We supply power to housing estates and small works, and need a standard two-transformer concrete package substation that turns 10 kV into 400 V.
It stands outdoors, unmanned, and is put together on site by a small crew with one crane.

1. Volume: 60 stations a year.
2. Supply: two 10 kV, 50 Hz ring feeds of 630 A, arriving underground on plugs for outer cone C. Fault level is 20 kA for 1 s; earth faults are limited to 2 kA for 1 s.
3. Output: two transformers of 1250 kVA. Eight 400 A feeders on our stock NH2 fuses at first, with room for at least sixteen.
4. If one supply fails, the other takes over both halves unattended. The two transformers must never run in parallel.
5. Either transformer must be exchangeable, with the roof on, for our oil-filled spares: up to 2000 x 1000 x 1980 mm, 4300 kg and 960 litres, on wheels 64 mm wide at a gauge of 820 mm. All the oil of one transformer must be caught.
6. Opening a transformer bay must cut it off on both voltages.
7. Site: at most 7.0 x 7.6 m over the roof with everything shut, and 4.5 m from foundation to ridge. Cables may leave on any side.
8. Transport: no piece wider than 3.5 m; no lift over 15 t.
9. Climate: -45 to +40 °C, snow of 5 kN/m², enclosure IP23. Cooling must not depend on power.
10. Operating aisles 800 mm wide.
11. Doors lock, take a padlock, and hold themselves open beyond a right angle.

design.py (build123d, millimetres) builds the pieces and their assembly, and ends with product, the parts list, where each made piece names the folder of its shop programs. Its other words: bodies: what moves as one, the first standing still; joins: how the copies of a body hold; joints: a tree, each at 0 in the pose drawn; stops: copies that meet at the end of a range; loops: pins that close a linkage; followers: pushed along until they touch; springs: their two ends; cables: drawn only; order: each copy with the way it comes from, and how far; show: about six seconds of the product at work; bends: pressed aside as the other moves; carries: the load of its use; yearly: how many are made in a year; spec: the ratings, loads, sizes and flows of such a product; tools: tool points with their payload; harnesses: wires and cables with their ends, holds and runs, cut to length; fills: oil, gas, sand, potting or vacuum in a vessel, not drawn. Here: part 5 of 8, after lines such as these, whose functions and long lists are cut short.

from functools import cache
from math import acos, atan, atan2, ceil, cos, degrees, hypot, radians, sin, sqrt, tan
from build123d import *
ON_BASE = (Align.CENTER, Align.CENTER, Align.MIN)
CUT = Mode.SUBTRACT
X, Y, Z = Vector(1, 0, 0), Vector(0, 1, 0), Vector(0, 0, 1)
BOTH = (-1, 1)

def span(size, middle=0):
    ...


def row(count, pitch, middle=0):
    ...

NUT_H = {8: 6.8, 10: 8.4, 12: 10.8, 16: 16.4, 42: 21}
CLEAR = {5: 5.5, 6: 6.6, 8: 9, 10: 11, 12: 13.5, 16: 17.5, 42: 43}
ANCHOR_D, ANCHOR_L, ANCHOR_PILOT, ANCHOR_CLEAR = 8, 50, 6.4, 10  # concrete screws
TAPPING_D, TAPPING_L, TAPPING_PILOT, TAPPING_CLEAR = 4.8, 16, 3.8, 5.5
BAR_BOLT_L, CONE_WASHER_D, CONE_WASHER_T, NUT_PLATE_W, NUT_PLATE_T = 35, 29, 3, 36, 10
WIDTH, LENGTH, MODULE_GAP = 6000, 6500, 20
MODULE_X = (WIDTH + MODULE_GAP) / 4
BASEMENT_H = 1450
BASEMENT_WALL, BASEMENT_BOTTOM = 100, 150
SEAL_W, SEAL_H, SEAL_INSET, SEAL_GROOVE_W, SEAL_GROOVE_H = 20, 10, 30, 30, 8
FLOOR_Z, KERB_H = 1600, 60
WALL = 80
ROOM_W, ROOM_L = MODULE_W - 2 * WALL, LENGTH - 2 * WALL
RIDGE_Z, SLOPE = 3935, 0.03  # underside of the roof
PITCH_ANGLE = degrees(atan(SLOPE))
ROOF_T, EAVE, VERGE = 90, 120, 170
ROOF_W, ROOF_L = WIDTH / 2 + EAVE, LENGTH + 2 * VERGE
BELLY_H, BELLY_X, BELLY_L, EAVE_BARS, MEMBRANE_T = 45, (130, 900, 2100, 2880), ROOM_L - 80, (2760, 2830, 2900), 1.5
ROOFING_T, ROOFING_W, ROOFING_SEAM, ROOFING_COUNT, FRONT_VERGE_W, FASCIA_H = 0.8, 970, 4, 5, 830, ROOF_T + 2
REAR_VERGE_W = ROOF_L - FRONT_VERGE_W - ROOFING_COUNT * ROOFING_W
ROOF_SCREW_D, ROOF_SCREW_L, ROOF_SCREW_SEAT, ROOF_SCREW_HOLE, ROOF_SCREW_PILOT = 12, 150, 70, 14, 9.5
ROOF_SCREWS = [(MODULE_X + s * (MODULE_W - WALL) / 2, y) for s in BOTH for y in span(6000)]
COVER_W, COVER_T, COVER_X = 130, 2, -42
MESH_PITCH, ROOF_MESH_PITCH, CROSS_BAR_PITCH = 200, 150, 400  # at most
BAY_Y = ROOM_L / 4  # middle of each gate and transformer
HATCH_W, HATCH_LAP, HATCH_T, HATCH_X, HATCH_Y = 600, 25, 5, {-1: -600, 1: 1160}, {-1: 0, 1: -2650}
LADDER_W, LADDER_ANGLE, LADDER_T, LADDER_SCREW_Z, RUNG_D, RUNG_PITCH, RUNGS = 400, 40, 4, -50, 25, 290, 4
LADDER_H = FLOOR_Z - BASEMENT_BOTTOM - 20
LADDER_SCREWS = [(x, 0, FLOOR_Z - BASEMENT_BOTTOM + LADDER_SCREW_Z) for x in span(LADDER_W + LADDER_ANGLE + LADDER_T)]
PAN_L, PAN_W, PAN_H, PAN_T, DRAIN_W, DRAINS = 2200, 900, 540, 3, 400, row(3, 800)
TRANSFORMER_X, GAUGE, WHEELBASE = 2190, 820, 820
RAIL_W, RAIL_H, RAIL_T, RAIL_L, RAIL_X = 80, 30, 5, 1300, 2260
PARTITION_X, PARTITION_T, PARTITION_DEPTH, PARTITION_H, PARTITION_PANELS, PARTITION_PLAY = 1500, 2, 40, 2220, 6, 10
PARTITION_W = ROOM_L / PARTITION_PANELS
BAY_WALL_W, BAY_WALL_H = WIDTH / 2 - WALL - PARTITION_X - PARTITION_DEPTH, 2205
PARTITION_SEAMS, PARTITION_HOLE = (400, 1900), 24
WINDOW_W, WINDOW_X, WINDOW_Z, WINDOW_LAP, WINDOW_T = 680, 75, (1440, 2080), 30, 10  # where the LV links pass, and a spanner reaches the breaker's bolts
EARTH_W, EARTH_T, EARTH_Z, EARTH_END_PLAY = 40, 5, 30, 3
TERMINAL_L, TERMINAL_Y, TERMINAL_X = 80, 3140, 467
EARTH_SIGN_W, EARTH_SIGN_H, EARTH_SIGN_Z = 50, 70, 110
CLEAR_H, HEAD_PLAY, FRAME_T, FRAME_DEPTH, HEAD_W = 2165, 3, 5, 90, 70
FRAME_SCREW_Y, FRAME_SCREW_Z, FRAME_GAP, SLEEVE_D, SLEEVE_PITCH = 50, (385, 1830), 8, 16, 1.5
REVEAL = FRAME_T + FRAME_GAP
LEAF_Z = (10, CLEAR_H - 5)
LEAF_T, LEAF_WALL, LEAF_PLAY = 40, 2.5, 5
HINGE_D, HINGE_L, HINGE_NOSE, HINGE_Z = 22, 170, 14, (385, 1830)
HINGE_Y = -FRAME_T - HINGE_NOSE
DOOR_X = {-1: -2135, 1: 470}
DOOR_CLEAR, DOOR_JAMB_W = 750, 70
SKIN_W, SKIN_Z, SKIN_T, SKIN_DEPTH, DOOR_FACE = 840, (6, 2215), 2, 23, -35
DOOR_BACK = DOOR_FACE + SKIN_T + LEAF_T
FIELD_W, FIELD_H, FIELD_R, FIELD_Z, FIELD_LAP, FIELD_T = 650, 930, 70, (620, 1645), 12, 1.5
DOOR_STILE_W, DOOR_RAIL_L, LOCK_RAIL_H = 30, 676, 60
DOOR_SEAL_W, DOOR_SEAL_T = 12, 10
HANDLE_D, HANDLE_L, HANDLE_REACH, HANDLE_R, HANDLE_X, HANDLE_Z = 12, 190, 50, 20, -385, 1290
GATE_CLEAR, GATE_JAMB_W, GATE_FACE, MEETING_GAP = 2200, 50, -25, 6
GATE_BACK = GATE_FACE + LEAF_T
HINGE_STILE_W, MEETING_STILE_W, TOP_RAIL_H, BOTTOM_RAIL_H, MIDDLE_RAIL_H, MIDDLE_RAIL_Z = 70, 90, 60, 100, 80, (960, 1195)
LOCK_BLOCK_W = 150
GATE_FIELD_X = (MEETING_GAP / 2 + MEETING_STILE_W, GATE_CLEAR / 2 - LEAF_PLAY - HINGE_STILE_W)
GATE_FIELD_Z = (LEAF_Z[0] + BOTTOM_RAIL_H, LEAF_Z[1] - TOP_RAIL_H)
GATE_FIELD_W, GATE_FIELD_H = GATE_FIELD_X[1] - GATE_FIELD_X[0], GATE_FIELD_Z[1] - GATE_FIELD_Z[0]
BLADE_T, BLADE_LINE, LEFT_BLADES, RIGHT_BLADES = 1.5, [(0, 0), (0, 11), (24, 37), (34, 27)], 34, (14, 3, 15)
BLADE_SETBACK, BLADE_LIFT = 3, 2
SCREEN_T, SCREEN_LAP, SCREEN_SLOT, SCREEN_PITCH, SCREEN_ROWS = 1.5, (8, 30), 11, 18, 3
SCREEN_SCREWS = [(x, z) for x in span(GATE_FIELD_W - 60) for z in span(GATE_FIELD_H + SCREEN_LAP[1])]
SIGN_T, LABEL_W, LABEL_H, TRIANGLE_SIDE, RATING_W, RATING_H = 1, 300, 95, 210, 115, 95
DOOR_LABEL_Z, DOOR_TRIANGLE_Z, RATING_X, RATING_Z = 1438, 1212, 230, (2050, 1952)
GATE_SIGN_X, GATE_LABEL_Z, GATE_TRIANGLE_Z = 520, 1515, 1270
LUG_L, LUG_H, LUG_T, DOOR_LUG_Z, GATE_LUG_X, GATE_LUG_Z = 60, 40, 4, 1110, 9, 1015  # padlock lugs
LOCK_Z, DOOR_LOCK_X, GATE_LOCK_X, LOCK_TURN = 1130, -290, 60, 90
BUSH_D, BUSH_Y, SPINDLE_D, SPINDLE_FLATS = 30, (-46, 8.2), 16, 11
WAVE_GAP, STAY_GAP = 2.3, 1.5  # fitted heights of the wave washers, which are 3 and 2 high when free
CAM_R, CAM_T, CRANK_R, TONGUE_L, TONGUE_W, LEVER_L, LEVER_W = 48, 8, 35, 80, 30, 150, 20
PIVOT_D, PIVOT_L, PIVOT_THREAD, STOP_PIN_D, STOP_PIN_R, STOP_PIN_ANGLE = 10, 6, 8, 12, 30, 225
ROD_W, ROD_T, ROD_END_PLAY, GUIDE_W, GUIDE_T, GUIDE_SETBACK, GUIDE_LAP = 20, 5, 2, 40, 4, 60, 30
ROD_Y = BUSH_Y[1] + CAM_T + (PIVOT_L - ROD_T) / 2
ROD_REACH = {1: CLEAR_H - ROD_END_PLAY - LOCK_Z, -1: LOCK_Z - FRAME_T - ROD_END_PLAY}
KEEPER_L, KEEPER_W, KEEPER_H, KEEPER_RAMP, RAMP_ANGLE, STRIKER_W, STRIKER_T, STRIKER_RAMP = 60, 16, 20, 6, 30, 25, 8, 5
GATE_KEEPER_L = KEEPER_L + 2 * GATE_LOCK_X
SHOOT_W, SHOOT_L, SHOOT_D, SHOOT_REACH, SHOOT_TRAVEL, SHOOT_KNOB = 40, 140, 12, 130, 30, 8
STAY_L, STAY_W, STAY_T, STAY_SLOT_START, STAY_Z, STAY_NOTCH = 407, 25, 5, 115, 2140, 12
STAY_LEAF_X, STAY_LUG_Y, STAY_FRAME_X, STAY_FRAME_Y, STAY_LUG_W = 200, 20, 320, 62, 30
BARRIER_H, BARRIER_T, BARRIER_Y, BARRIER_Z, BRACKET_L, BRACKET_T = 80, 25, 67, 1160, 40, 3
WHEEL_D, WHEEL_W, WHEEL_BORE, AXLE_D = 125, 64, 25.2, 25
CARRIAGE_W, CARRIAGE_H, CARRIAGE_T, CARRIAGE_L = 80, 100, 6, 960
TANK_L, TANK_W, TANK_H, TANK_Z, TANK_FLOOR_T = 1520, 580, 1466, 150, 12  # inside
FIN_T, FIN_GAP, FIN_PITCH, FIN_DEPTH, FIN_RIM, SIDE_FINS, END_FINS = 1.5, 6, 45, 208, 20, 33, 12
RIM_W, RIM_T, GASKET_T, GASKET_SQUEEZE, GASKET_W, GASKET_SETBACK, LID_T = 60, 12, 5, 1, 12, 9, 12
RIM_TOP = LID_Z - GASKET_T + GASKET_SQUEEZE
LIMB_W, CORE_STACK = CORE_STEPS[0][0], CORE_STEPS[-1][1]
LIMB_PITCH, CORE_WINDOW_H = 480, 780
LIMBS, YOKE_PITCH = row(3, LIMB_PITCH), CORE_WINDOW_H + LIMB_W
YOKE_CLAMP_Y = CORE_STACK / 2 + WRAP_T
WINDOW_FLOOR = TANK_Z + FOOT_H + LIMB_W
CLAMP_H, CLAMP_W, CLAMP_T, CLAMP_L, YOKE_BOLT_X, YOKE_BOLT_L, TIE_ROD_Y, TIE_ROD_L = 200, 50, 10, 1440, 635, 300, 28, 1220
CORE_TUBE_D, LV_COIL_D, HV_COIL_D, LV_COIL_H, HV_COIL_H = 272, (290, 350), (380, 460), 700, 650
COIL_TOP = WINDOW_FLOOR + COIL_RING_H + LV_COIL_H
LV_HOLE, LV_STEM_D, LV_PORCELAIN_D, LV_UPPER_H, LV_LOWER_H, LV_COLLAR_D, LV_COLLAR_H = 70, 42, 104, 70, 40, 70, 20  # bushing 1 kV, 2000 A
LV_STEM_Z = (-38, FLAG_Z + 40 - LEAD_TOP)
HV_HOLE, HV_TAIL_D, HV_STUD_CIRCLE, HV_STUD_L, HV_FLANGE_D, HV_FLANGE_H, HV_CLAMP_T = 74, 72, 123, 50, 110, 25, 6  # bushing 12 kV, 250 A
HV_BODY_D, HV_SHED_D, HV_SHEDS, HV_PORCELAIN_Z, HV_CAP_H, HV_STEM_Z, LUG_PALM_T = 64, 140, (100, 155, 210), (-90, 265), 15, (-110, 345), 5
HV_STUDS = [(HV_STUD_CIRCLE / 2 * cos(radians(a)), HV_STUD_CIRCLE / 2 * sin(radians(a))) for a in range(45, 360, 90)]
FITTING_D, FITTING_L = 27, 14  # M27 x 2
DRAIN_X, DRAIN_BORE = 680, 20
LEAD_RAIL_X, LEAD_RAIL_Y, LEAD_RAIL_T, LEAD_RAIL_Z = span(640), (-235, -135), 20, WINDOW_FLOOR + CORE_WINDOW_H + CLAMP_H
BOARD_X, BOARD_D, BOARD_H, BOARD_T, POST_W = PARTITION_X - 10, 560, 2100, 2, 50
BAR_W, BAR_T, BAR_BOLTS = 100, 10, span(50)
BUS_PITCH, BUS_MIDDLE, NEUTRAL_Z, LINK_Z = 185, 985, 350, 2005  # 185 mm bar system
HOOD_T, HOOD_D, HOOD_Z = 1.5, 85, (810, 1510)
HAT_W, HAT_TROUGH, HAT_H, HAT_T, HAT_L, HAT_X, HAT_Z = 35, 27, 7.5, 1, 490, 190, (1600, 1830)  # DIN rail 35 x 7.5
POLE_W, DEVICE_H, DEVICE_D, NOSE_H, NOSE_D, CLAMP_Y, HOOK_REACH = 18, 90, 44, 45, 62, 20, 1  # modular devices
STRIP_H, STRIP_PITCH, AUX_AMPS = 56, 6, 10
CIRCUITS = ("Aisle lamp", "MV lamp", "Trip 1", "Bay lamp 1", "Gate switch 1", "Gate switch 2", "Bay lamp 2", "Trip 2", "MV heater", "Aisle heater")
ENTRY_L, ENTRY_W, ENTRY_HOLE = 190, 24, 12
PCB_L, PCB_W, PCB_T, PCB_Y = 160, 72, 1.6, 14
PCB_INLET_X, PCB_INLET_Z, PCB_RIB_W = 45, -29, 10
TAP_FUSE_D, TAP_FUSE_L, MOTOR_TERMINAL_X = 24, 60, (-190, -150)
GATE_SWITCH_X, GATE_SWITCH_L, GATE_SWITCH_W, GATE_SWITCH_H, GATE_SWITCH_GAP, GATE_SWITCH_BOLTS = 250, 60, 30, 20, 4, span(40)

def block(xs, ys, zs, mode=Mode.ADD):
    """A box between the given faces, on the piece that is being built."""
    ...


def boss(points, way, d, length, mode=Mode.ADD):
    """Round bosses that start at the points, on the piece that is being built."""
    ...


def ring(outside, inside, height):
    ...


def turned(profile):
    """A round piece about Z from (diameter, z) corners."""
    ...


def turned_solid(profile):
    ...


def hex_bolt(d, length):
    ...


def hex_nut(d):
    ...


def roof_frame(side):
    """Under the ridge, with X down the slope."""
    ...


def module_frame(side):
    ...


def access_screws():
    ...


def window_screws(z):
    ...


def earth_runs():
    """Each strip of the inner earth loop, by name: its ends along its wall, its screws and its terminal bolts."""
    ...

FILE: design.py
def rail_foot(width):
    """A DIN foot on the unit that is being built: y = 0 lies on the rail's lips, and two hooks spring in behind them."""
    gap, tip, slot = HAT_W / 2 + 0.1, HAT_W / 2 - HOOK_REACH, HAT_T + 0.15
    with BuildSketch(Plane.YZ, mode=Mode.PRIVATE) as hooks:
        for side in BOTH:
            Polygon(*[(y, side * z) for y, z in ((0, gap), (0, gap + 2), (-5, gap + 2), (-5, gap), (-slot - 0.6, tip), (-slot, tip), (-slot, gap))][::side], align=None)
    extrude(hooks.sketch, amount=width / 2, both=True)


def modular_device(poles, toggle):
    width = poles * POLE_W - 0.2
    with BuildPart() as piece:
        block(span(width), (0, DEVICE_D), span(DEVICE_H))
        block(span(width), (0, NOSE_D), span(NOSE_H))
        if toggle:
            block(span(width - 6), (NOSE_D, NOSE_D + 10), (2, 10))
        rail_foot(width)
    return piece.part


def make_fuse_switch():
    return modular_device(2, True)


def make_tap_fuse():
    """Screwed into the bar, z = 0, by its stud M6, so that no wire lies ahead of the fuse."""
    return turned_solid([(6, 1 - BAR_T), (6, 0), (TAP_FUSE_D, 0), (TAP_FUSE_D, TAP_FUSE_L - 15), (TAP_FUSE_D - 6, TAP_FUSE_L - 15), (TAP_FUSE_D - 6, TAP_FUSE_L)])


def make_transfer_selector():
    return modular_device(2, True)


def make_changeover_relay():
    return modular_device(5, False)


def make_miniature_breaker():
    return modular_device(2, True)


def make_power_supply():
    return modular_device(6, False)


def make_terminal_strip():
    width = len(CIRCUITS) * 3 * STRIP_PITCH
    with BuildPart() as piece:
        block(span(width), (0, DEVICE_D - 10), span(STRIP_H))
        for x in row(len(CIRCUITS) + 1, 3 * STRIP_PITCH):
            block(span(2, x), (0, DEVICE_D), span(STRIP_H - 10))  # end plates
        rail_foot(width)
    return piece.part


def make_board_carrier():
    """The controller lies on two ribs and a ledge that is cut away for the plugs, and snaps in under lips at the corners."""
    top = PCB_Y + PCB_T + 0.1
    with BuildPart() as piece:
        block(span(PCB_L + 5), (0, top + 1), span(PCB_W + 5))
        block(span(PCB_L - 4), (3, PCB_Y), span(PCB_W - 4), CUT)
        block(span(PCB_L + 0.4), (PCB_Y, top), span(PCB_W + 0.4), CUT)
        block(span(PCB_L + 0.4), (top, top + 1), span(PCB_W - 1), CUT)
        for side, level in zip(BOTH, (PCB_Y, PCB_Y - 2)):
            block(span(PCB_L - 10), (level, top + 1), (0, side * PCB_W), CUT)
        for z in span(PCB_W / 2):
            block(span(PCB_L), (3, PCB_Y), span(PCB_RIB_W, z))
        rail_foot(PCB_L)
    return piece.part


def make_transfer_controller():
    """Works the three LV breakers, so that both sections are fed and no more than two breakers are closed."""
    with BuildPart() as piece:
        Box(PCB_L, PCB_W, PCB_T, align=ON_BASE)
    return piece.part


def make_grommet():
    """For the hood's sheet, whose outer face is z = 0."""
    return turned([(8, -HOOD_T - 2), (ENTRY_HOLE + 1.5, -HOOD_T - 2), (ENTRY_HOLE + 1.5, -HOOD_T), (ENTRY_HOLE, -HOOD_T), (ENTRY_HOLE, 0), (18, 0), (18, 3), (8, 3)])


# ---------------------------------------------------------------- Standard parts


def make_concrete_screw():
    with BuildPart() as piece:
        add(hex_bolt(ANCHOR_D, ANCHOR_L))
        boss([(0, 0, 0)], Z, 17, 1.5)  # flange
    return piece.part


def make_frame_screw():
    with BuildPart() as piece:
        add(hex_bolt(ANCHOR_D, REVEAL + ANCHOR_L))
        boss([(0, 0, 0)], -Z, SLEEVE_D, REVEAL)
    return piece.part


def make_roof_screw():
    return hex_bolt(ROOF_SCREW_D, ROOF_SCREW_L)


def make_tapping_screw():
    return turned([(0, -TAPPING_L), (1, -TAPPING_L), (TAPPING_D, 3.8 - TAPPING_L), (TAPPING_D, 0), (9.1, 0), (9.1, 2.3), (6.1, 4), (0, 4)])


def make_pivot_screw():
    """Its shoulder stands on z = 0."""
    with BuildPart() as piece:
        add(turned([(0, -8), (PIVOT_THREAD, -8), (PIVOT_THREAD, 0), (PIVOT_D, 0), (PIVOT_D, PIVOT_L), (16, PIVOT_L), (16, PIVOT_L + 7), (0, PIVOT_L + 7)]))
        with BuildSketch(Plane.XY.offset(PIVOT_L + 7)):
            RegularPolygon(2.5, 6, major_radius=False)
        extrude(amount=-4, mode=CUT)
    return piece.part


def make_wing_screw():
    with BuildPart() as piece:
        add(turned([(0, -10), (6, -10), (6, 0), (13, 0), (10, 8), (0, 8)]))
        with BuildSketch(Plane.XZ):
            Polygon((-4, 3), (4, 3), (15, 10), (15, 16), (9, 16), (0, 8), (-9, 16), (-15, 16), (-15, 10), align=None)
        extrude(amount=1.2, both=True)
    return piece.part


def make_wave_washer():
    return ring(30, 17, WAVE_GAP)  # the room that its waves fill


def make_stay_washer():
    return ring(20, 10.5, STAY_GAP)  # the room that its waves fill


def make_stay_nut():
    flange_d, flange_t = 18, 1.5
    with BuildPart() as piece:
        add(ring(flange_d, PIVOT_THREAD, flange_t))
        with Locations((0, 0, flange_t)):
            add(hex_nut(PIVOT_THREAD))
    return piece.part


def make_lock_nut():
    with BuildPart() as piece:
        add(hex_nut(10))
        with Locations((0, 0, NUT_H[10])):
            add(ring(14, 10, 3))
    return piece.part


def make_bolt_m6x12():
    return hex_bolt(6, 12)


def make_bolt_m10x20():
    return hex_bolt(10, 20)


def make_bolt_m10x35():
    return hex_bolt(10, 35)


def make_bolt_m12x30():
    return hex_bolt(12, 30)


def make_bar_bolt():
    """Its captive conical washer, pressed flat, stands on z = 0."""
    with BuildPart() as piece:
        with Locations((0, 0, CONE_WASHER_T)):
            add(hex_bolt(12, BAR_BOLT_L))
        boss([(0, 0, 0)], Z, CONE_WASHER_D, CONE_WASHER_T)
    return piece.part


def make_bolt_m16x300():
    return hex_bolt(16, YOKE_BOLT_L)


def make_nut_m10():
    return hex_nut(10)


def make_nut_m16():
    return hex_nut(16)


def make_nut_m42():
    return hex_nut(42)


def make_chock_bolt():
    return hex_bolt(12, 90)

def make_bolt_m12x110():
    return hex_bolt(12, 110)


def make_nut_m12():
    return hex_nut(12)


# ---------------------------------------------------------------- Where the copies stand, what joins them, and their order

PLACES, BODIES, JOINS, JOINTS, STOPS, LOOPS, FOLLOWERS, SPRINGS, BENDS, CABLES, HARNESSES = {}, {"building": []}, [], [], [], [], [], [], [], [], []
DRESSED = {"dressed": True}
DRILLED_HOLES = {}  # for each concrete piece, by size and depth, the mouths of its drilled holes


def put(piece, at, body=None, **joins):
    """Places a copy, joins it (weld="Frame-1", or several copies) and gives its name."""
    PLACES.setdefault(piece, []).append(at)
    name = f"{piece}-{len(PLACES[piece])}"
    BODIES.setdefault(body or "building", []).append(name)
    for kind, others in joins.items():
        JOINS.extend([name, other, kind] for other in listed(others))
    return name


def listed(names):
    return [names] if isinstance(names, str) else list(names)


def place_of(name):
    piece, _, number = name.rpartition("-")
    return PLACES[piece][int(number) - 1]


def aim(point, way):
    """A place at the point with its Z along the way."""
    return Plane(point, z_dir=way).location


def spot(at, *point):
    return [round(v, 3) for v in (at * Pos(*point)).position]


def heading(at, way):
    return [round(v, 6) for v in (at * Pos(*way)).position - at.position]


def step(names, at=Pos(), way=Z, travel=100):
    return {"put": listed(names), "from": heading(at, way), "travel": travel}


def singly(names, *how):
    return [step(name, *how) for name in names]


def axially(names, travel=60, *onward):
    """Steps for screws and nuts, each along its own axis, and by further moves if it is hemmed in."""
    ways = {}
    for name in names:
        ways.setdefault(tuple(heading(place_of(name), Z)), []).append(name)
    if onward:
        return [led(alike, Pos(), Vector(way) * travel, *onward) for way, alike in ways.items()]
    return [step(alike, Pos(), way, travel) for way, alike in ways.items()]


def led(names, at, *moves):
    """A step of several straight moves, from its place outward."""
    return {"put": listed(names), "path": [heading(at, move) for move in moves]}


def group(name, steps, *how):
    return [{"group": name, "steps": steps}, step("@" + name, *how)]


def pilot(host, at, d, depth):
    """A hole in the host; at lies on the concrete, with Z out of it."""
    DRILLED_HOLES.setdefault(host.rpartition("-")[0], {}).setdefault((d, depth), []).append(place_of(host).inverse() * at)


def anchor(host, at, grip):
    """A concrete screw through a grip into the host."""
    pilot(host, at, ANCHOR_PILOT, ANCHOR_L + 5)
    return put("Concrete screw", at * Pos(0, 0, grip))


def joint(name, kind, on, at, way, travel=None, **more):
    """A joint that moves the body of the same name."""
    JOINTS.append({"name": name, "type": kind, "on": on, "moves": name, "at": spot(at, 0, 0, 0), "axis": heading(at, way), **({"range": list(travel)} if travel else {}), **more})


def stop(name, value, *between):
    STOPS.append({"joint": name, "at": value, "between": list(between)})


def copies(piece, shape):
    return [at * shape for at in PLACES[piece]]


def made(folder, material, finish, **more):
    return {"folder": folder, "material": material, "finish": finish, **more}


def bought(name, material, finish, grams, *threads, **more):
    return {"bought": name, "material": material, "finish": finish, "grams": grams, **({"threads": list(threads)} if threads else {}), **more}


def reinforcement(shape, pitch, kilograms, finish="steel"):
    return bought(f"welded reinforcing fabric B500A, bars of 10 at {pitch} x {CROSS_BAR_PITCH}, cut and tied to schedule: {shape}", "reinforcing steel B500A", finish, 1000 * kilograms)


def mate(name, standard, point, way):
    return [name, standard, spot(place_of(name), *point), heading(place_of(name), way)]


def moves(name, of, value):
    """Like joints that go to the same value."""
    return {name.format(one): value for one in of}


def thread(male, d, pitch, start, end):
    return {"male": male, "d": d, "pitch": pitch, "from": list(start), "to": list(end)}


FLOOR_OPENINGS = {-1: [], 1: []}  # place, length and width of each opening for cables, oil or the hatch
BASEMENT_STEPS = {-1: [], 1: []}  # what goes into a basement before its floor is set
MODULES = {-1: "MV", 1: "Transformer"}
FLOORS, WALLS = [{side: f"{module} {casting}-1" for side, module in MODULES.items()} for casting in ("floor", "walls")]


def wall_frame(x, y, angle):
    """On a wall at floor level: X to the right as seen from outside, Y into the room."""
    return Pos(x, y, FLOOR_Z) * Rot(Z=angle)


def door_frame(side):
    return wall_frame(DOOR_X[side], -LENGTH / 2, 0)


def gate_frame(end):
    return wall_frame(WIDTH / 2, end * BAY_Y, 90)


def bay_frame(end):
    """On the floor under a transformer's middle, Y toward the partition."""
    return wall_frame(TRANSFORMER_X, end * BAY_Y, 90)


def terminal_places(side):
    corners = [wall_frame(WIDTH / 2, y, 90) for y in span(2 * TERMINAL_Y) if side > 0]
    return [at * Pos(0, 0, EARTH_Z) for at in (door_frame(side) * Pos(TERMINAL_X, 0), *corners)]


def cast(piece, at, inserts, travel=300):
    """A concrete piece and what is cast into it; gives the names of both and the steps."""
    name = put(piece, at)
    held = [put(insert, at * place, overmould=name) for insert, place in inserts]  # the concrete is poured round them
    return name, held, group(name.lower().replace("-", " "), [step(held), step(name)], at, Z, travel)


def floor_inserts(side):
    """What is cast into a floor, and where."""
    rails = [module_frame(side).inverse() * bay_frame(end) * Pos(x, 0, -RAIL_T) for end in BOTH for x in span(GAUGE) if side > 0]
    return [("Transformer rail", at) for at in rails] + [(f"{MODULES[side]} floor mesh", Pos())]


def lay_substructure(side):
    """Basement, oil pans, floor, ladder and hatch of one module."""
    ground = Pos(side * MODULE_X, 0)
    basement, lower, steps = cast("Basement", ground, [("Basement cage", Pos())])
    steps.append(step(put("Base seal", ground * Pos(0, 0, BASEMENT_H - SEAL_GROOVE_H), glue=basement)))
    for n, end in enumerate(BOTH if side > 0 else (), 1):
        at = Pos(TRANSFORMER_X, end * BAY_Y, BASEMENT_BOTTOM)
        trough = put("Oil pan", at, rests=basement)
        ends = [step(put("Oil pan end", at * Pos(0, s * (PAN_L + PAN_T) / 2), weld=trough), at, s * Y) for s in BOTH]
        steps += group(f"oil pan {n}", [step(trough), *ends], at, Z, BASEMENT_H)
        FLOOR_OPENINGS[side] += [(bay_frame(end) * Pos(x, 0), DRAIN_W, DRAIN_W) for x in DRAINS]
    floor, upper, setting = cast(f"{MODULES[side]} floor", module_frame(side), floor_inserts(side))
    JOINS.append([upper[-1], lower[-1], "weld"])

    edge = Pos(HATCH_X[side], HATCH_Y[side] - HATCH_W / 2, BASEMENT_BOTTOM)
    screws = [anchor(floor, edge * aim(hole, Y), LADDER_T) for hole in LADDER_SCREWS]
    room = "LV" if side > 0 else "MV"
    ladder = [step(put("Ladder", edge), edge, Z, LADDER_H + 100)]
    seat = Pos(HATCH_X[side], HATCH_Y[side], FLOOR_Z - HATCH_T)
    FLOOR_OPENINGS[side].append((seat * Pos(0, 0, HATCH_T), HATCH_W, HATCH_W))
    lid = put("Hatch lid", seat, f"{room} hatch")
    joint(f"{room} hatch", "slide", "building", seat, Z, (0, 300), loose=True)
    BASEMENT_STEPS[side] += steps
    return setting + ladder + axially(screws) + [step(lid)]


def lay_walls(side):
    """They are lowered over the switchgear."""
    walls, (steel,), setting = cast(f"{MODULES[side]} walls", module_frame(side), [(f"{MODULES[side]} wall cage", Pos())], BOARD_H + 100)
    JOINS.append([walls, FLOORS[side], "glue"])  # bedded on the kerb in cement mortar
    JOINS.append([steel, f"{MODULES[side]} floor mesh-1", "weld"])
    return setting


def lay_partitions():
    """Gives the steps before the LV links go in, and those after."""
    wall = wall_frame(PARTITION_X, 0, 90)
    kinds = ["Front partition panel", "Link partition panel", "Partition panel", "Tray partition panel", "Link partition panel", "Rear partition panel"]
    middles = row(PARTITION_PANELS, PARTITION_W)
    cross = Pos(WIDTH / 2 - WALL - BAY_WALL_W / 2, PARTITION_DEPTH / 2, FLOOR_Z)
    panels = [put(kind, wall * Pos(x - PARTITION_PLAY / 2 * (kind == kinds[-1]), 0)) for kind, x in zip(kinds, middles)] + [put("Bay partition", cross)]
    screws = [anchor(FLOORS[1], wall * Pos(x, -PARTITION_HOLE), PARTITION_T) for x in middles]
    crossing = [anchor(FLOORS[1], cross * Pos(-BAY_WALL_W / 3, -PARTITION_HOLE), PARTITION_T)]
    for z in PARTITION_SEAMS:
        screws += [put("Tapping screw", wall * aim((x - PARTITION_W / 2 + PARTITION_T, -PARTITION_HOLE, z), X)) for x in middles[1:]]
        screws.append(anchor(WALLS[1], wall * aim((-ROOM_L / 2, -PARTITION_HOLE, z), X), PARTITION_T))
        crossing.append(anchor(WALLS[1], cross * aim((BAY_WALL_W / 2, -PARTITION_HOLE, z), -X), PARTITION_T))
    access = [step(put("Access plate", wall * Pos(PARTITION_W / 2, -PARTITION_T)), wall, -Y)]
    access += axially([put("Tapping screw", wall * aim((PARTITION_W / 2 + x, -2 * PARTITION_T, z), -Y)) for x, z in access_screws()])
    after = []
    for x in span(2 * BAY_Y):
        for kind, level in zip(("Lower link cleat", "Upper link cleat"), WINDOW_Z):
            after.append(led(put(kind, wall * Pos(x, -PARTITION_T, LINK_Z)), wall, Y * -70, Z * (level - LINK_Z) / 10, X * -800))
            after += axially([put("Tapping screw", wall * aim((x + u, -PARTITION_T - WINDOW_T, z), -Y)) for u, z in window_screws(level)])
    return singly(panels, Pos(), Z, PARTITION_H + 100) + axially(screws, 60, X * 200) + axially(crossing, 60, Y * -200) + access, after


def lay_earth_loop(jambs):
    """The strips are welded to each other and to the jambs, and bolted through the kerb to the outside terminals."""
    screws, steps = [], []

    def run(kind, side, wall, welds=(), turn=0):
        at = wall * Pos(0, WALL, EARTH_Z) * Rot(Y=turn)
        screws.extend(anchor(FLOORS[side], at * aim((x, 0, 0), Y), EARTH_T) for x in earth_runs()[kind][1])
        steps.append(step(put(kind, at, weld=welds), wall, Z, 100))
        return steps[-1]["put"][0]

    outer = run("Side earth strip", -1, wall_frame(-WIDTH / 2, 0, -90))
    inner = run("Side earth strip", -1, wall_frame(-MODULE_GAP / 2, 0, 90))
    run("Rear earth strip", -1, wall_frame(-MODULE_X, LENGTH / 2, 180), [outer, inner])
    run("Corner earth strip", -1, door_frame(-1), [outer, jambs["MV door"][0]])
    run("MV gable earth strip", -1, door_frame(-1), [inner, jambs["MV door"][1]])
    aisle = run("Side earth strip", 1, wall_frame(MODULE_GAP / 2, 0, -90), jambs["LV door"][0])
    front = run("Gate earth strip", 1, wall_frame(WIDTH / 2, -TERMINAL_Y, 90), jambs["gate 1"][0], 180)
    rear = run("Gate earth strip", 1, wall_frame(WIDTH / 2, TERMINAL_Y, 90), jambs["gate 2"][1])
    run("Pier earth strip", 1, wall_frame(WIDTH / 2, 0, 90), [jambs["gate 1"][1], jambs["gate 2"][0]])
    run("Rear earth strip", 1, wall_frame(MODULE_X, LENGTH / 2, 180), [aisle, rear])
    run("LV gable earth strip", 1, door_frame(1), [front, jambs["LV door"][1]])
    steps += axially(screws)
    for side in BOTH:
        for at in terminal_places(side):
            pilot(FLOORS[side], at * aim((0, 0, 0), -Y), CLEAR[12], WALL + 10)
            steps.append(step(put("Earth terminal", at), at, -Y))
            steps += axially([put("Bolt M12x110", at * aim((0, -EARTH_T, 0), -Y))], 120) + axially([put("Nut M12", at * aim((0, WALL + EARTH_T, 0), Y))])
    for side, at in ((-1, terminal_places(-1)[0]), (1, terminal_places(1)[1])):
        steps.append(step(put("Earth sign", at * Pos(5, 0, EARTH_SIGN_Z - EARTH_Z), glue=WALLS[side]), at, -Y))
    return steps


def lay_roof():
    """Slabs screwed to the walls; membrane, sheets, caps and joint covers are bedded in elastic adhesive."""
    slabs, sheets = [], []
    membrane = put("Roof membrane", Pos(0, 0, RIDGE_Z + ROOF_T / cos(radians(PITCH_ANGLE))), glue=["Roof slab-1", "Roof slab-2"])
    steps = [step(membrane)]
    for side, hand in zip(BOTH, ("Left", "Right")):
        widths = [(f"{hand} front verge sheet", FRONT_VERGE_W), *[("Roof sheet", ROOFING_W)] * ROOFING_COUNT, (f"{hand} rear verge sheet", REAR_VERGE_W)][::side]
        at, y = roof_frame(side), -ROOF_L / 2
        *_, setting = cast("Roof slab", at, [("Roof mesh", Pos())])
        for u, v in ROOF_SCREWS:
            pilot(WALLS[side], at * Pos(u, v), ROOF_SCREW_PILOT, ROOF_SCREW_L - ROOF_SCREW_SEAT + 10)
        slabs += [*setting, *axially([put("Roof screw", at * Pos(u, v, ROOF_SCREW_SEAT)) for u, v in ROOF_SCREWS], ROOF_SCREW_L + 30)]
        for kind, width in widths:
            sheets.append(put(kind, at * Pos((ROOF_W + ROOFING_SEAM) / 2, y + width / 2, ROOF_T + MEMBRANE_T + ROOFING_T) * Rot(X=180), glue=membrane))
            y += width
        steps.append(step(sheets[-len(widths):], at))
    for end in BOTH:
        crest = RIDGE_Z + (ROOF_T + MEMBRANE_T + 1.5 * ROOFING_T) / cos(radians(PITCH_ANGLE))
        under = [sheet for sheet in sheets if place_of(sheet).position.Y * end > 0]
        steps.append(step(put("Ridge cap", Pos(0, end * ROOF_L / 4, crest), glue=under)))
        steps.append(step(put("Joint cover", Pos(COVER_X, end * (LENGTH + COVER_T) / 2, FLOOR_Z + KERB_H), glue=WALLS.values()), Pos(), end * Y))
    return slabs + steps


JAMBS = {}
GATE_SWITCH_THREADS = [thread(True, 5, 0.8, (x, GATE_SWITCH_W / 2, 0), (x, GATE_SWITCH_W / 2, FRAME_T)) for x in GATE_SWITCH_BOLTS]
FRAME_SCREW_THREADS = [thread(True, SLEEVE_D, SLEEVE_PITCH, (0, 0, 0), (0, 0, -REVEAL)), thread(True, ANCHOR_D, -4, (0, 0, -REVEAL), (0, 0, -REVEAL - ANCHOR_L))]
ALONG_X, INWARD = Rot(Y=90), Rot(X=-90)  # turn a piece's Z along X, and along Y


def lay_frame(name, at, kind, clear):
    """Four bars welded at the corners; gives sill, jambs, head and the steps."""
    sill = put(f"{kind.title()} sill", at * Pos(clear / 2, 0, FRAME_T) * Rot(Y=180))
    left = put(f"Left {kind} jamb", at * Pos(-clear / 2, 0) * Rot(Y=-90), weld=sill)
    right = put(f"Right {kind} jamb", at * Pos(clear / 2, 0, CLEAR_H) * Rot(Y=90), weld=sill)
    head = put(f"{kind.title()} head", at * Pos(-clear / 2, 0, CLEAR_H), weld=[left, right])
    JAMBS[name] = (left, right)
    return sill, (left, right), head, singly([sill, left, right, head], at, -Y)


def lay_keepers(kind, at, x, back, sill, head):
    return [put(kind, at * Pos(x, back, z) * Rot(Y=turn), weld=bar) for bar, z, turn in ((sill, FRAME_T, 0), (head, CLEAR_H, 180))]


def opening_angle(back):
    """How far a leaf swings until its stay is taut."""
    lug, post = (STAY_LEAF_X, back + STAY_LUG_Y - HINGE_Y), (STAY_FRAME_X, STAY_FRAME_Y - HINGE_Y)
    a, b = hypot(*lug), hypot(*post)
    return round(degrees(acos((a * a + b * b - STAY_L ** 2) / (2 * a * b)) + atan2(lug[1], lug[0]) - atan2(post[1], post[0])), 2)


def hang_leaf(leaf, at, hand, edge, back, stile, top_rail, jamb, head, keeper, after):
    """Hinges and stay of a leaf whose hinged edge lies at hand x edge; gives the welding steps and the fitting steps."""
    axis = at * Pos(hand * (edge + HINGE_NOSE), HINGE_Y)
    welding = []
    for z in HINGE_Z:
        halves = [put("Hinge pin half", axis * Pos(0, 0, z), weld=jamb), put("Hinge socket half", axis * Pos(0, 0, z) * Rot(Z=90 * hand), leaf, weld=stile)]
        welding.append(step(halves, at, -Y))
    eye = axis * Pos(-hand * STAY_LEAF_X, back + STAY_LUG_Y - HINGE_Y, STAY_Z)
    pin = axis * Pos(-hand * STAY_FRAME_X, STAY_FRAME_Y - HINGE_Y, STAY_Z) * Rot(X=180)
    lug, post = eye * Pos(0, 0, (PIVOT_L - STAY_T) / 2), put("Stay post", pin, weld=head)
    welding.append(step([put("Stay lug", lug, leaf, weld=top_rail), post], at, Y))
    along = (eye.inverse() * pin).position
    stay = put("Stay", eye * Pos(0, 0, -STAY_T) * Rot(Z=degrees(atan2(along.Y, along.X))), f"{leaf} stay")
    washer = put("Stay washer", pin * Pos(0, 0, STAY_T))
    fasteners = [put("Pivot screw", lug * Rot(X=180), leaf), put("Stay nut", pin * Pos(0, 0, STAY_T + STAY_GAP))]
    joint(leaf, "hinge", "building", axis * Pos(0, 0, HINGE_Z[0]), hand * Z, (0, opening_angle(back)), after=after, holds_by=[washer, stay])
    joint(f"{leaf} stay", "hinge", leaf, eye * Pos(0, 0, -STAY_T / 2), hand * Z)
    LOOPS.append({"between": [f"{leaf} stay", "building"], "type": "slot", "at": spot(pin, 0, 0, STAY_T / 2), "axis": [0, 0, 1], "along": heading(eye, along.normalized())})
    stop(leaf, 0, *keeper)
    stop(leaf, opening_angle(back), stay, post)
    return welding, [*singly([stay, washer], at, -Z, 30), *axially(fasteners, 20)]


def fit_lock(name, leaf, at, carrier, guide, guide_seats):
    """A three-point lock about its axis on the leaf's back; gives the welding steps and the fitting steps."""
    lock = f"{name} lock"
    front, seat = at * Pos(0, BUSH_Y[0]) * INWARD, at * Pos(0, BUSH_Y[1]) * INWARD
    bush = put("Lock bush", front, leaf, weld=carrier)
    washer = put("Wave washer", front * Pos(0, 0, -WAVE_GAP), leaf)
    spindle = put("Lock spindle", front, lock)
    cam, pin = put("Lock cam", seat, lock), put("Lock stop pin", at * INWARD * Rot(Z=STOP_PIN_ANGLE) * Pos(STOP_PIN_R, 0), leaf, weld=carrier)
    for angle in (0, LOCK_TURN):
        stop(lock, angle, cam, pin)
    fitting = [step(washer, at, -Y), step(spindle, at, -Y), step(cam, at, Y), step(put("Lock nut", seat * Pos(0, 0, CAM_T), lock), at, Y)]
    joint(lock, "hinge", leaf, at, Y, (0, LOCK_TURN), holds_by=[washer, spindle])
    guides = []
    for way, kind, under in zip(BOTH, ("Lower", "Upper"), guide_seats):
        body, side = f"{name} {kind.lower()} rod", at * Rot(Y=90 - 90 * way)
        eye = side * Pos(0, 0, ROD_REACH[way] - GUIDE_SETBACK)
        guides.append(put(guide, eye, leaf, weld=under))
        fitting.append(step(put(f"{kind} lock rod", side * Pos(0, ROD_Y, CRANK_R), body), side, Z, ROD_REACH[way]))
        fitting.append(step(put("Pivot screw", side * Pos(0, BUSH_Y[1] + CAM_T, CRANK_R) * INWARD, lock), at, Y))
        joint(body, "hinge", lock, side * Pos(0, ROD_Y + ROD_T / 2, CRANK_R), Y)
        LOOPS.append({"between": [body, leaf], "type": "slot", "at": spot(eye, 0, ROD_Y + ROD_T / 2, 0), "axis": heading(at, Y), "along": [0, 0, 1]})
    return [step([bush, pin, *guides], at, Y)], fitting


def lay_door(name, side, rating_plates):
    at = door_frame(side)
    sill, jambs, head, steps = lay_frame(name, at, "door", DOOR_CLEAR)
    keepers = lay_keepers("Rod keeper", at, DOOR_LOCK_X, DOOR_BACK, sill, head)
    striker = put("Tongue striker", at * Pos(-DOOR_CLEAR / 2, DOOR_BACK, LOCK_Z), weld=jambs[0])
    catches = [led(keepers, at, X * KEEPER_L, Y * FRAME_DEPTH), led(striker, at, Z * KEEPER_L, Y * FRAME_DEPTH)]  # set to the shut leaf
    steps.append(step(put("Padlock lug", at * Pos(-SKIN_W / 2 - 2.5 * LUG_T, -FRAME_T, DOOR_LUG_Z), weld=jambs[0]), at, -Y))

    face, core = at * Pos(0, DOOR_FACE), at * Pos(0, DOOR_BACK - LEAF_T / 2)
    skin = put("Door skin", face, name)
    panels = [put(kind, face * Pos(0, SKIN_T + FIELD_T, z) * Rot(X=90), name, weld=skin) for kind, z in zip(("Louvred door panel", "Door panel"), FIELD_Z)]
    stiles = [put("Door stile", core * Pos(x, 0, LEAF_Z[0]), name, weld=skin) for x in span(DOOR_RAIL_L + DOOR_STILE_W)]
    levels = [("Door rail", LEAF_Z[0] + DOOR_STILE_W / 2), ("Door lock rail", LOCK_Z), ("Door rail", LEAF_Z[1] - DOOR_STILE_W / 2)]
    rails = [put(kind, core * Pos(-DOOR_RAIL_L / 2, 0, z) * ALONG_X, name, weld=stiles) for kind, z in levels]
    outside = [put("Door handle", face * Pos(HANDLE_X, 0, HANDLE_Z), name, weld=skin),
               put("Padlock lug", at * Pos(-(SKIN_W + LUG_T) / 2, -FRAME_T - DOOR_SEAL_T - 1, DOOR_LUG_Z), name, weld=skin)]
    lock_welds, lock_fitting = fit_lock(name, name, at * Pos(DOOR_LOCK_X, DOOR_BACK, LOCK_Z), rails[1], "Door rod guide", stiles[:1] * 2)
    signs = [("Name plate", 0, DOOR_LABEL_Z), ("Warning sign", 0, DOOR_TRIANGLE_Z), *[("Rating plate", RATING_X, z) for z in RATING_Z[:rating_plates]]]
    signs = [put(kind, face * Pos(x, SKIN_T, z), name, glue=panels[1]) for kind, x, z in signs]
    leaf = [step(skin), *singly([panels, stiles, rails], at, Y), step(outside, at, -Y), *lock_welds, *lock_fitting]

    sealing = [step(put("Door seal", at * Pos(0, -FRAME_T), glue=[*jambs, head]), at, Z, SKIN_Z[1])]
    hinges, stay = hang_leaf(name, at, 1, SKIN_W / 2, DOOR_BACK, skin, rails[2], jambs[1], head, (rails[2], keepers[1]), {f"{name} lock": LOCK_TURN})
    leaf += bond_leaf(name, at, (DOOR_RAIL_L + DOOR_STILE_W) / 2, DOOR_BACK, f"{name[:2]} gable earth strip-1")
    steps += group(f"{name} leaf", leaf, at, -Y) + hinges + catches + stay + sealing + [step(signs, at, -Y)]
    return group(f"{name} set", steps, at, -Y, 250) + frame_screws(at, side, DOOR_CLEAR)


def frame_screws(at, side, clear):
    """Each one's sleeve is run out across the fitting gap before its screw is driven."""
    steps = []
    for hand in BOTH:
        seats = [at * aim((hand * (clear / 2 + REVEAL), FRAME_SCREW_Y, z), -hand * X) for z in FRAME_SCREW_Z]
        for seat in seats:
            pilot(WALLS[side], seat, ANCHOR_PILOT, ANCHOR_L + 5)
        steps.append(led([put("Frame screw", seat * Pos(0, 0, REVEAL)) for seat in seats], at, X * -100 * hand, Z * -120, Y * 150, X * -350 * hand))
    return steps


def weld_gate_leaf(leaf, at, hand):
    """Stiles, rails and blades; gives the meeting stile, the hinge stile, the top rail, the blades and the steps."""
    core = at * Pos(0, GATE_BACK - LEAF_T / 2)
    middle = hand * sum(GATE_FIELD_X) / 2
    stiles = [put("Gate lock stile" if hand > 0 else "Gate meeting stile", core * Pos(hand * (GATE_FIELD_X[0] - MEETING_STILE_W / 2), 0, LEAF_Z[0]), leaf),
              put("Gate hinge stile", core * Pos(hand * (GATE_FIELD_X[1] + HINGE_STILE_W / 2), 0, LEAF_Z[0]), leaf)]
    levels = [("Gate top rail", LEAF_Z[1] - TOP_RAIL_H / 2), ("Gate bottom rail", LEAF_Z[0] + BOTTOM_RAIL_H / 2)]
    levels += [("Gate middle rail", z) for z in MIDDLE_RAIL_Z if hand > 0]
    rails = [put(kind, core * Pos(middle - GATE_FIELD_W / 2, 0, z) * ALONG_X, leaf, weld=stiles) for kind, z in levels]
    steps = singly([stiles[0], rails, stiles[1]], at, -Y)
    fields = [("Louvre slat", middle, GATE_FIELD_Z, LEFT_BLADES, stiles)]
    if hand > 0:
        lower, upper = [span(MIDDLE_RAIL_H, z) for z in MIDDLE_RAIL_Z]
        filler = put("Gate lock block", core * Pos(GATE_FIELD_X[0] + LOCK_BLOCK_W / 2, 0, lower[1]), leaf, weld=rails[2:])
        steps.append(step(filler, at, -Y))
        fields = [("Louvre slat", middle, (GATE_FIELD_Z[0], lower[0]), RIGHT_BLADES[0], stiles),
                  ("Short louvre slat", middle + LOCK_BLOCK_W / 2, (lower[1], upper[0]), RIGHT_BLADES[1], [filler, stiles[1]]),
                  ("Louvre slat", middle, (upper[1], GATE_FIELD_Z[1]), RIGHT_BLADES[2], stiles)]
    blades = [put(kind, at * Pos(x, GATE_FACE + BLADE_SETBACK + BLADE_T / 2, low + BLADE_LIFT + k * (high - low) / count), leaf, weld=ends)
              for kind, x, (low, high), count, ends in fields for k in range(count)]
    return *stiles, rails[0], blades, steps + [step(blades, at, -Y)]


def lay_gate(name, end):
    at = gate_frame(end)
    sill, jambs, head, steps = lay_frame(name, at, "gate", GATE_CLEAR)
    keepers = lay_keepers("Gate keeper", at, 0, GATE_BACK, sill, head)
    after, fittings = {f"{name} lock": LOCK_TURN}, [led(keepers, at, X * -GATE_KEEPER_L, Y * FRAME_DEPTH)]
    for hand, word, jamb in ((1, "right", jambs[1]), (-1, "left", jambs[0])):
        leaf, bolt_x = f"{name} {word} leaf", hand * GATE_LOCK_X
        meeting, hinged, top_rail, blades, welding = weld_gate_leaf(leaf, at, hand)
        welding.append(step(put("Padlock lug", at * Pos(hand * GATE_LUG_X, GATE_FACE, GATE_LUG_Z), leaf, weld=meeting), at, -Y))
        field = at * Pos(hand * sum(GATE_FIELD_X) / 2, GATE_BACK, sum(GATE_FIELD_Z) / 2)
        screen = [step(put("Gate screen", field, leaf), at, Y), *axially([put("Wing screw", field * Pos(x, SCREEN_T, z) * INWARD, leaf) for x, z in SCREEN_SCREWS])]
        if hand > 0:
            first = after
            lock_welds, lock_fitting = fit_lock(name, leaf, at * Pos(bolt_x, GATE_BACK, LOCK_Z), meeting, "Gate rod guide", [meeting] * 2)
            handle = put("Door handle", at * Pos((MEETING_GAP + MEETING_STILE_W) / 2, GATE_FACE, HANDLE_Z), leaf, weld=meeting)
            welding += [step(handle, at, -Y), *lock_welds, *screen, *lock_fitting]
            for kind, z, covered in (("Name plate", GATE_LABEL_Z, span(LABEL_H, GATE_LABEL_Z)), ("Warning sign", GATE_TRIANGLE_Z, (GATE_TRIANGLE_Z, GATE_TRIANGLE_Z + TRIANGLE_SIDE / 2))):
                lips = [blade for blade in blades if covered[0] < place_of(blade).position.Z - FLOOR_Z + 5 < covered[1]]
                fittings.append(step(put(kind, at * Pos(GATE_SIGN_X, GATE_FACE + BLADE_SETBACK, z), leaf, glue=lips), at, -Y))
        else:
            first = {**after, f"{name} right leaf": opening_angle(GATE_BACK)}
            striker = put("Tongue striker", at * Pos(-MEETING_GAP - STRIKER_W, GATE_BACK, LOCK_Z), leaf, weld=meeting)
            fittings.append(led(striker, at, Z * KEEPER_L, Y * FRAME_DEPTH))
            for way, level in zip(BOTH, ("lower", "upper")):
                bolt = f"{name} {level} bolt"
                seat = at * Pos(bolt_x, GATE_BACK, LOCK_Z) * Rot(Y=90 - 90 * way) * Pos(0, 0, ROD_REACH[way] - SHOOT_REACH)
                unit = [put("Shoot bolt case", seat, leaf, weld=meeting), put("Shoot bolt", seat, bolt)]
                welding.append(step(unit, at, Y))
                joint(bolt, "slide", leaf, seat * Pos(0, ROD_Y + SHOOT_D / 2), -Z, (0, SHOOT_TRAVEL), holds_by=unit)
                stop(bolt, 0, *unit)
                stop(bolt, SHOOT_TRAVEL, *unit)
                first[bolt] = SHOOT_TRAVEL
            welding += screen
        hinges, stay = hang_leaf(leaf, at, hand, GATE_CLEAR / 2 - LEAF_PLAY, GATE_BACK, hinged, top_rail, jamb, head, (meeting, keepers[1]), first)
        welding += bond_leaf(leaf, at, hand * (GATE_FIELD_X[1] + HINGE_STILE_W / 2), GATE_BACK, f"Gate earth strip-{name[-1]}" if hand == end else "Pier earth strip-1")
        steps += group(leaf, welding, at, -Y) + hinges
        fittings += stay
    hooks = [put("Barrier bracket", at * Pos(x, BARRIER_Y, BARRIER_Z), weld=jamb) for x, jamb in zip(span(GATE_CLEAR - BRACKET_L), jambs)]
    fittings += [step(hooks, at, Y), led(put("Barrier bar", at * Pos(0, BARRIER_Y, BARRIER_Z), rests=hooks), at, Z * BARRIER_H, Y * 300)]
    switch = at * Pos(GATE_SWITCH_X, GATE_BACK + GATE_SWITCH_GAP, CLEAR_H)
    fittings.append(led(put("Gate switch", switch), at, Z * -30, Y * 100))
    return group(f"{name} set", steps + fittings, at, -Y, 250) + frame_screws(at, 1, GATE_CLEAR)


TAP_SWITCH = "off-circuit tap switch 12 kV 63 A, three poles, five positions, with detent and seal"
FITTING_THREAD = thread(True, FITTING_D, 2, (0, 0, 0), (0, 0, -FITTING_L))
STUD_THREADS = [thread(True, 10, 1.5, (x, y, 10), (x, y, HV_STUD_L)) for x, y in HV_STUDS]
LV_STEM_THREADS = [thread(True, LV_STEM_D, 3, (0, 0, end), (0, 0, end + length)) for end, length in zip(LV_STEM_Z, (32, -68))]
HV_STEM_THREADS = [thread(True, 12, 1.75, (0, 0, end), (0, 0, end + length)) for end, length in zip(HV_STEM_Z, (30, -64))]


def weld_tank(at, rails):
    under = at * Pos(0, 0, TANK_Z - TANK_FLOOR_T)
    floor = put("Tank floor", under)
    sides = [put("Tank side wall", under * Rot(Z=a) * Pos(-TANK_L / 2 - FIN_T, TANK_W / 2), weld=floor) for a in (0, 180)]
    ends = [put("Tank end wall", under * Rot(Z=a) * Pos(-TANK_W / 2, TANK_L / 2), weld=[floor, *sides]) for a in (90, 270)]
    rim = put("Tank rim", at * Pos(0, 0, RIM_TOP - RIM_T), weld=sides + ends)
    beams = [put("Carriage beam", under * Pos(x, 0), weld=floor) for x in span(GAUGE)]
    outlet = under * Pos(DRAIN_X, 0) * Rot(X=180)
    wheels = [put("Transformer wheel", at * Pos(x, y, WHEEL_D / 2) * ALONG_X, rests=rail) for x, rail in zip(span(GAUGE), rails) for y in span(WHEELBASE)]
    axles = [put("Wheel axle", at * Pos(0, y, WHEEL_D / 2) * ALONG_X, weld=beams) for y in span(WHEELBASE)]
    steps = singly([floor, sides, ends, rim]) + singly([[*beams, put("Drain valve", outlet, weld=floor)], wheels], at, -Z, 150) + [step(axles, at, X, GAUGE + 2 * CARRIAGE_W)]
    return steps + [step(put("Lid gasket", at * Pos(0, 0, RIM_TOP)))]


def wind_coils(at, n):
    """Each foil is welded to its phase lead, wound, and welded to its finish lead before any pressboard is near; resin-dotted paper bonds the layers."""
    def layer(kind, height, inside):
        return [put(kind, at * Pos(x, 0, WINDOW_FLOOR + (CORE_WINDOW_H - height) / 2), glue=inner) for x, inner in zip(LIMBS, inside)]

    lower = put("Coil ring", at * Pos(0, 0, WINDOW_FLOOR))
    tubes = layer("Core tube", LV_COIL_H, [lower] * len(LIMBS))
    foils = layer("LV winding", LV_COIL_H, tubes)
    barriers = layer("Winding barrier", LV_COIL_H, foils)
    outer = layer("HV winding", HV_COIL_H, barriers)
    upper = put("Coil ring", at * Pos(0, 0, WINDOW_FLOOR + CORE_WINDOW_H) * Rot(Y=180), glue=outer)
    starts = [put(f"Phase lead L{k}", at * Pos(0, 0, COIL_TOP), weld=foil) for k, foil in enumerate(foils, 1)]
    finishes = [put("Finish lead", at * Pos(x, 0, COIL_TOP), weld=foil) for x, foil in zip(LIMBS, foils)]
    steps = [step(starts), {"put": foils, "in_place": "wound"}, *singly([finishes, put("Star lead", at * Pos(0, 0, COIL_TOP), weld=finishes)], at, Y, 200)]
    steps += [*singly([tubes, barriers, outer, lower], at, -Z, CORE_WINDOW_H), led(upper, at, Z * 30, Y * -TANK_W)]
    return group(f"coils {n}", steps, at, Z, YOKE_PITCH + 50)


def build_core_and_coils(at, n):
    """Gives the upper clamps and the steps."""
    def clamp(side, z, **joins):
        return put("Yoke clamp", at * Plane((0, side * YOKE_CLAMP_Y, z), x_dir=Z, z_dir=side * Y).location, **joins)

    def bolts(z):
        return [step([put(kind, at * aim((x, side * (YOKE_CLAMP_Y + CLAMP_T), z), side * Y)) for x in span(2 * YOKE_BOLT_X)], at, side * Y, travel)
                for kind, side, travel in (("Bolt M16x300", 1, YOKE_BOLT_L + 20), ("Nut M16", -1, 40))]

    top = WINDOW_FLOOR + CORE_WINDOW_H
    feet = [put("Core foot", at * Pos(x, 0, TANK_Z)) for x in span(GAUGE)]
    core = put("Core yoke", at * Pos(0, 0, WINDOW_FLOOR - LIMB_W / 2))
    wrap = put("Yoke wrap", place_of(core), glue=core)
    fixed, sliding = clamp(-1, WINDOW_FLOOR - CLAMP_H / 2, weld=feet, glue=wrap), clamp(1, WINDOW_FLOOR - CLAMP_H / 2, glue=wrap)
    limbs = [put("Outer limb" if x else "Middle limb", place_of(core) * Pos(x, 0) * Rot(Z=180 * (x < 0)), glue=core) for x in LIMBS]
    steps = [*singly([feet, fixed, wrap, core], at, Z, 2 * LIMB_W), step(sliding, at, Y), *bolts(WINDOW_FLOOR - CLAMP_H / 2), step(limbs, at, Z, LIMB_W), *wind_coils(at, n)]
    yoke = put("Core yoke", at * Pos(0, 0, top + LIMB_W / 2) * Rot(X=180), glue=limbs)
    wrap = put("Yoke wrap", place_of(yoke), glue=yoke)
    upper = [clamp(side, top + CLAMP_H / 2, glue=wrap) for side in BOTH]
    steps += [step(yoke, at, -Y, TANK_W), *singly([wrap, upper], at, X, TANK_L), *bolts(top + CLAMP_H / 2)]
    tabs = [wire_end(on, "weld", at, (LIMB_PITCH, y, z), Z) for on, y, z in ((yoke, -40, top + LIMB_W), (upper[0], -YOKE_CLAMP_Y - CLAMP_W / 2, top + CLAMP_H))]
    earth_bond(f"Core {n}", "Core", 16, *tabs, [], after=f"@lid {n}")
    ties = [at * Pos(x, y) for x in span(LIMB_PITCH) for y in span(2 * (YOKE_CLAMP_Y + TIE_ROD_Y))]
    steps.append(step(put("Lead rail", at * Pos(0, 0, LEAD_RAIL_Z))))
    steps += axially([put("Tie rod", tie * Pos(0, 0, LEAD_RAIL_Z + grip)) for tie, grip in zip(ties, (LEAD_RAIL_T, 0) * 2)], TIE_ROD_L + 50)
    steps += axially([put("Nut M16", tie * aim((0, 0, WINDOW_FLOOR - CLAMP_H), -Z)) for tie in ties], 40)
    return upper, [*steps, step(put("Lead frame", at * Pos(0, LEAD_RAIL_Y[0]), glue=[f"Lead rail-{n}", *feet]), at, -Y)]
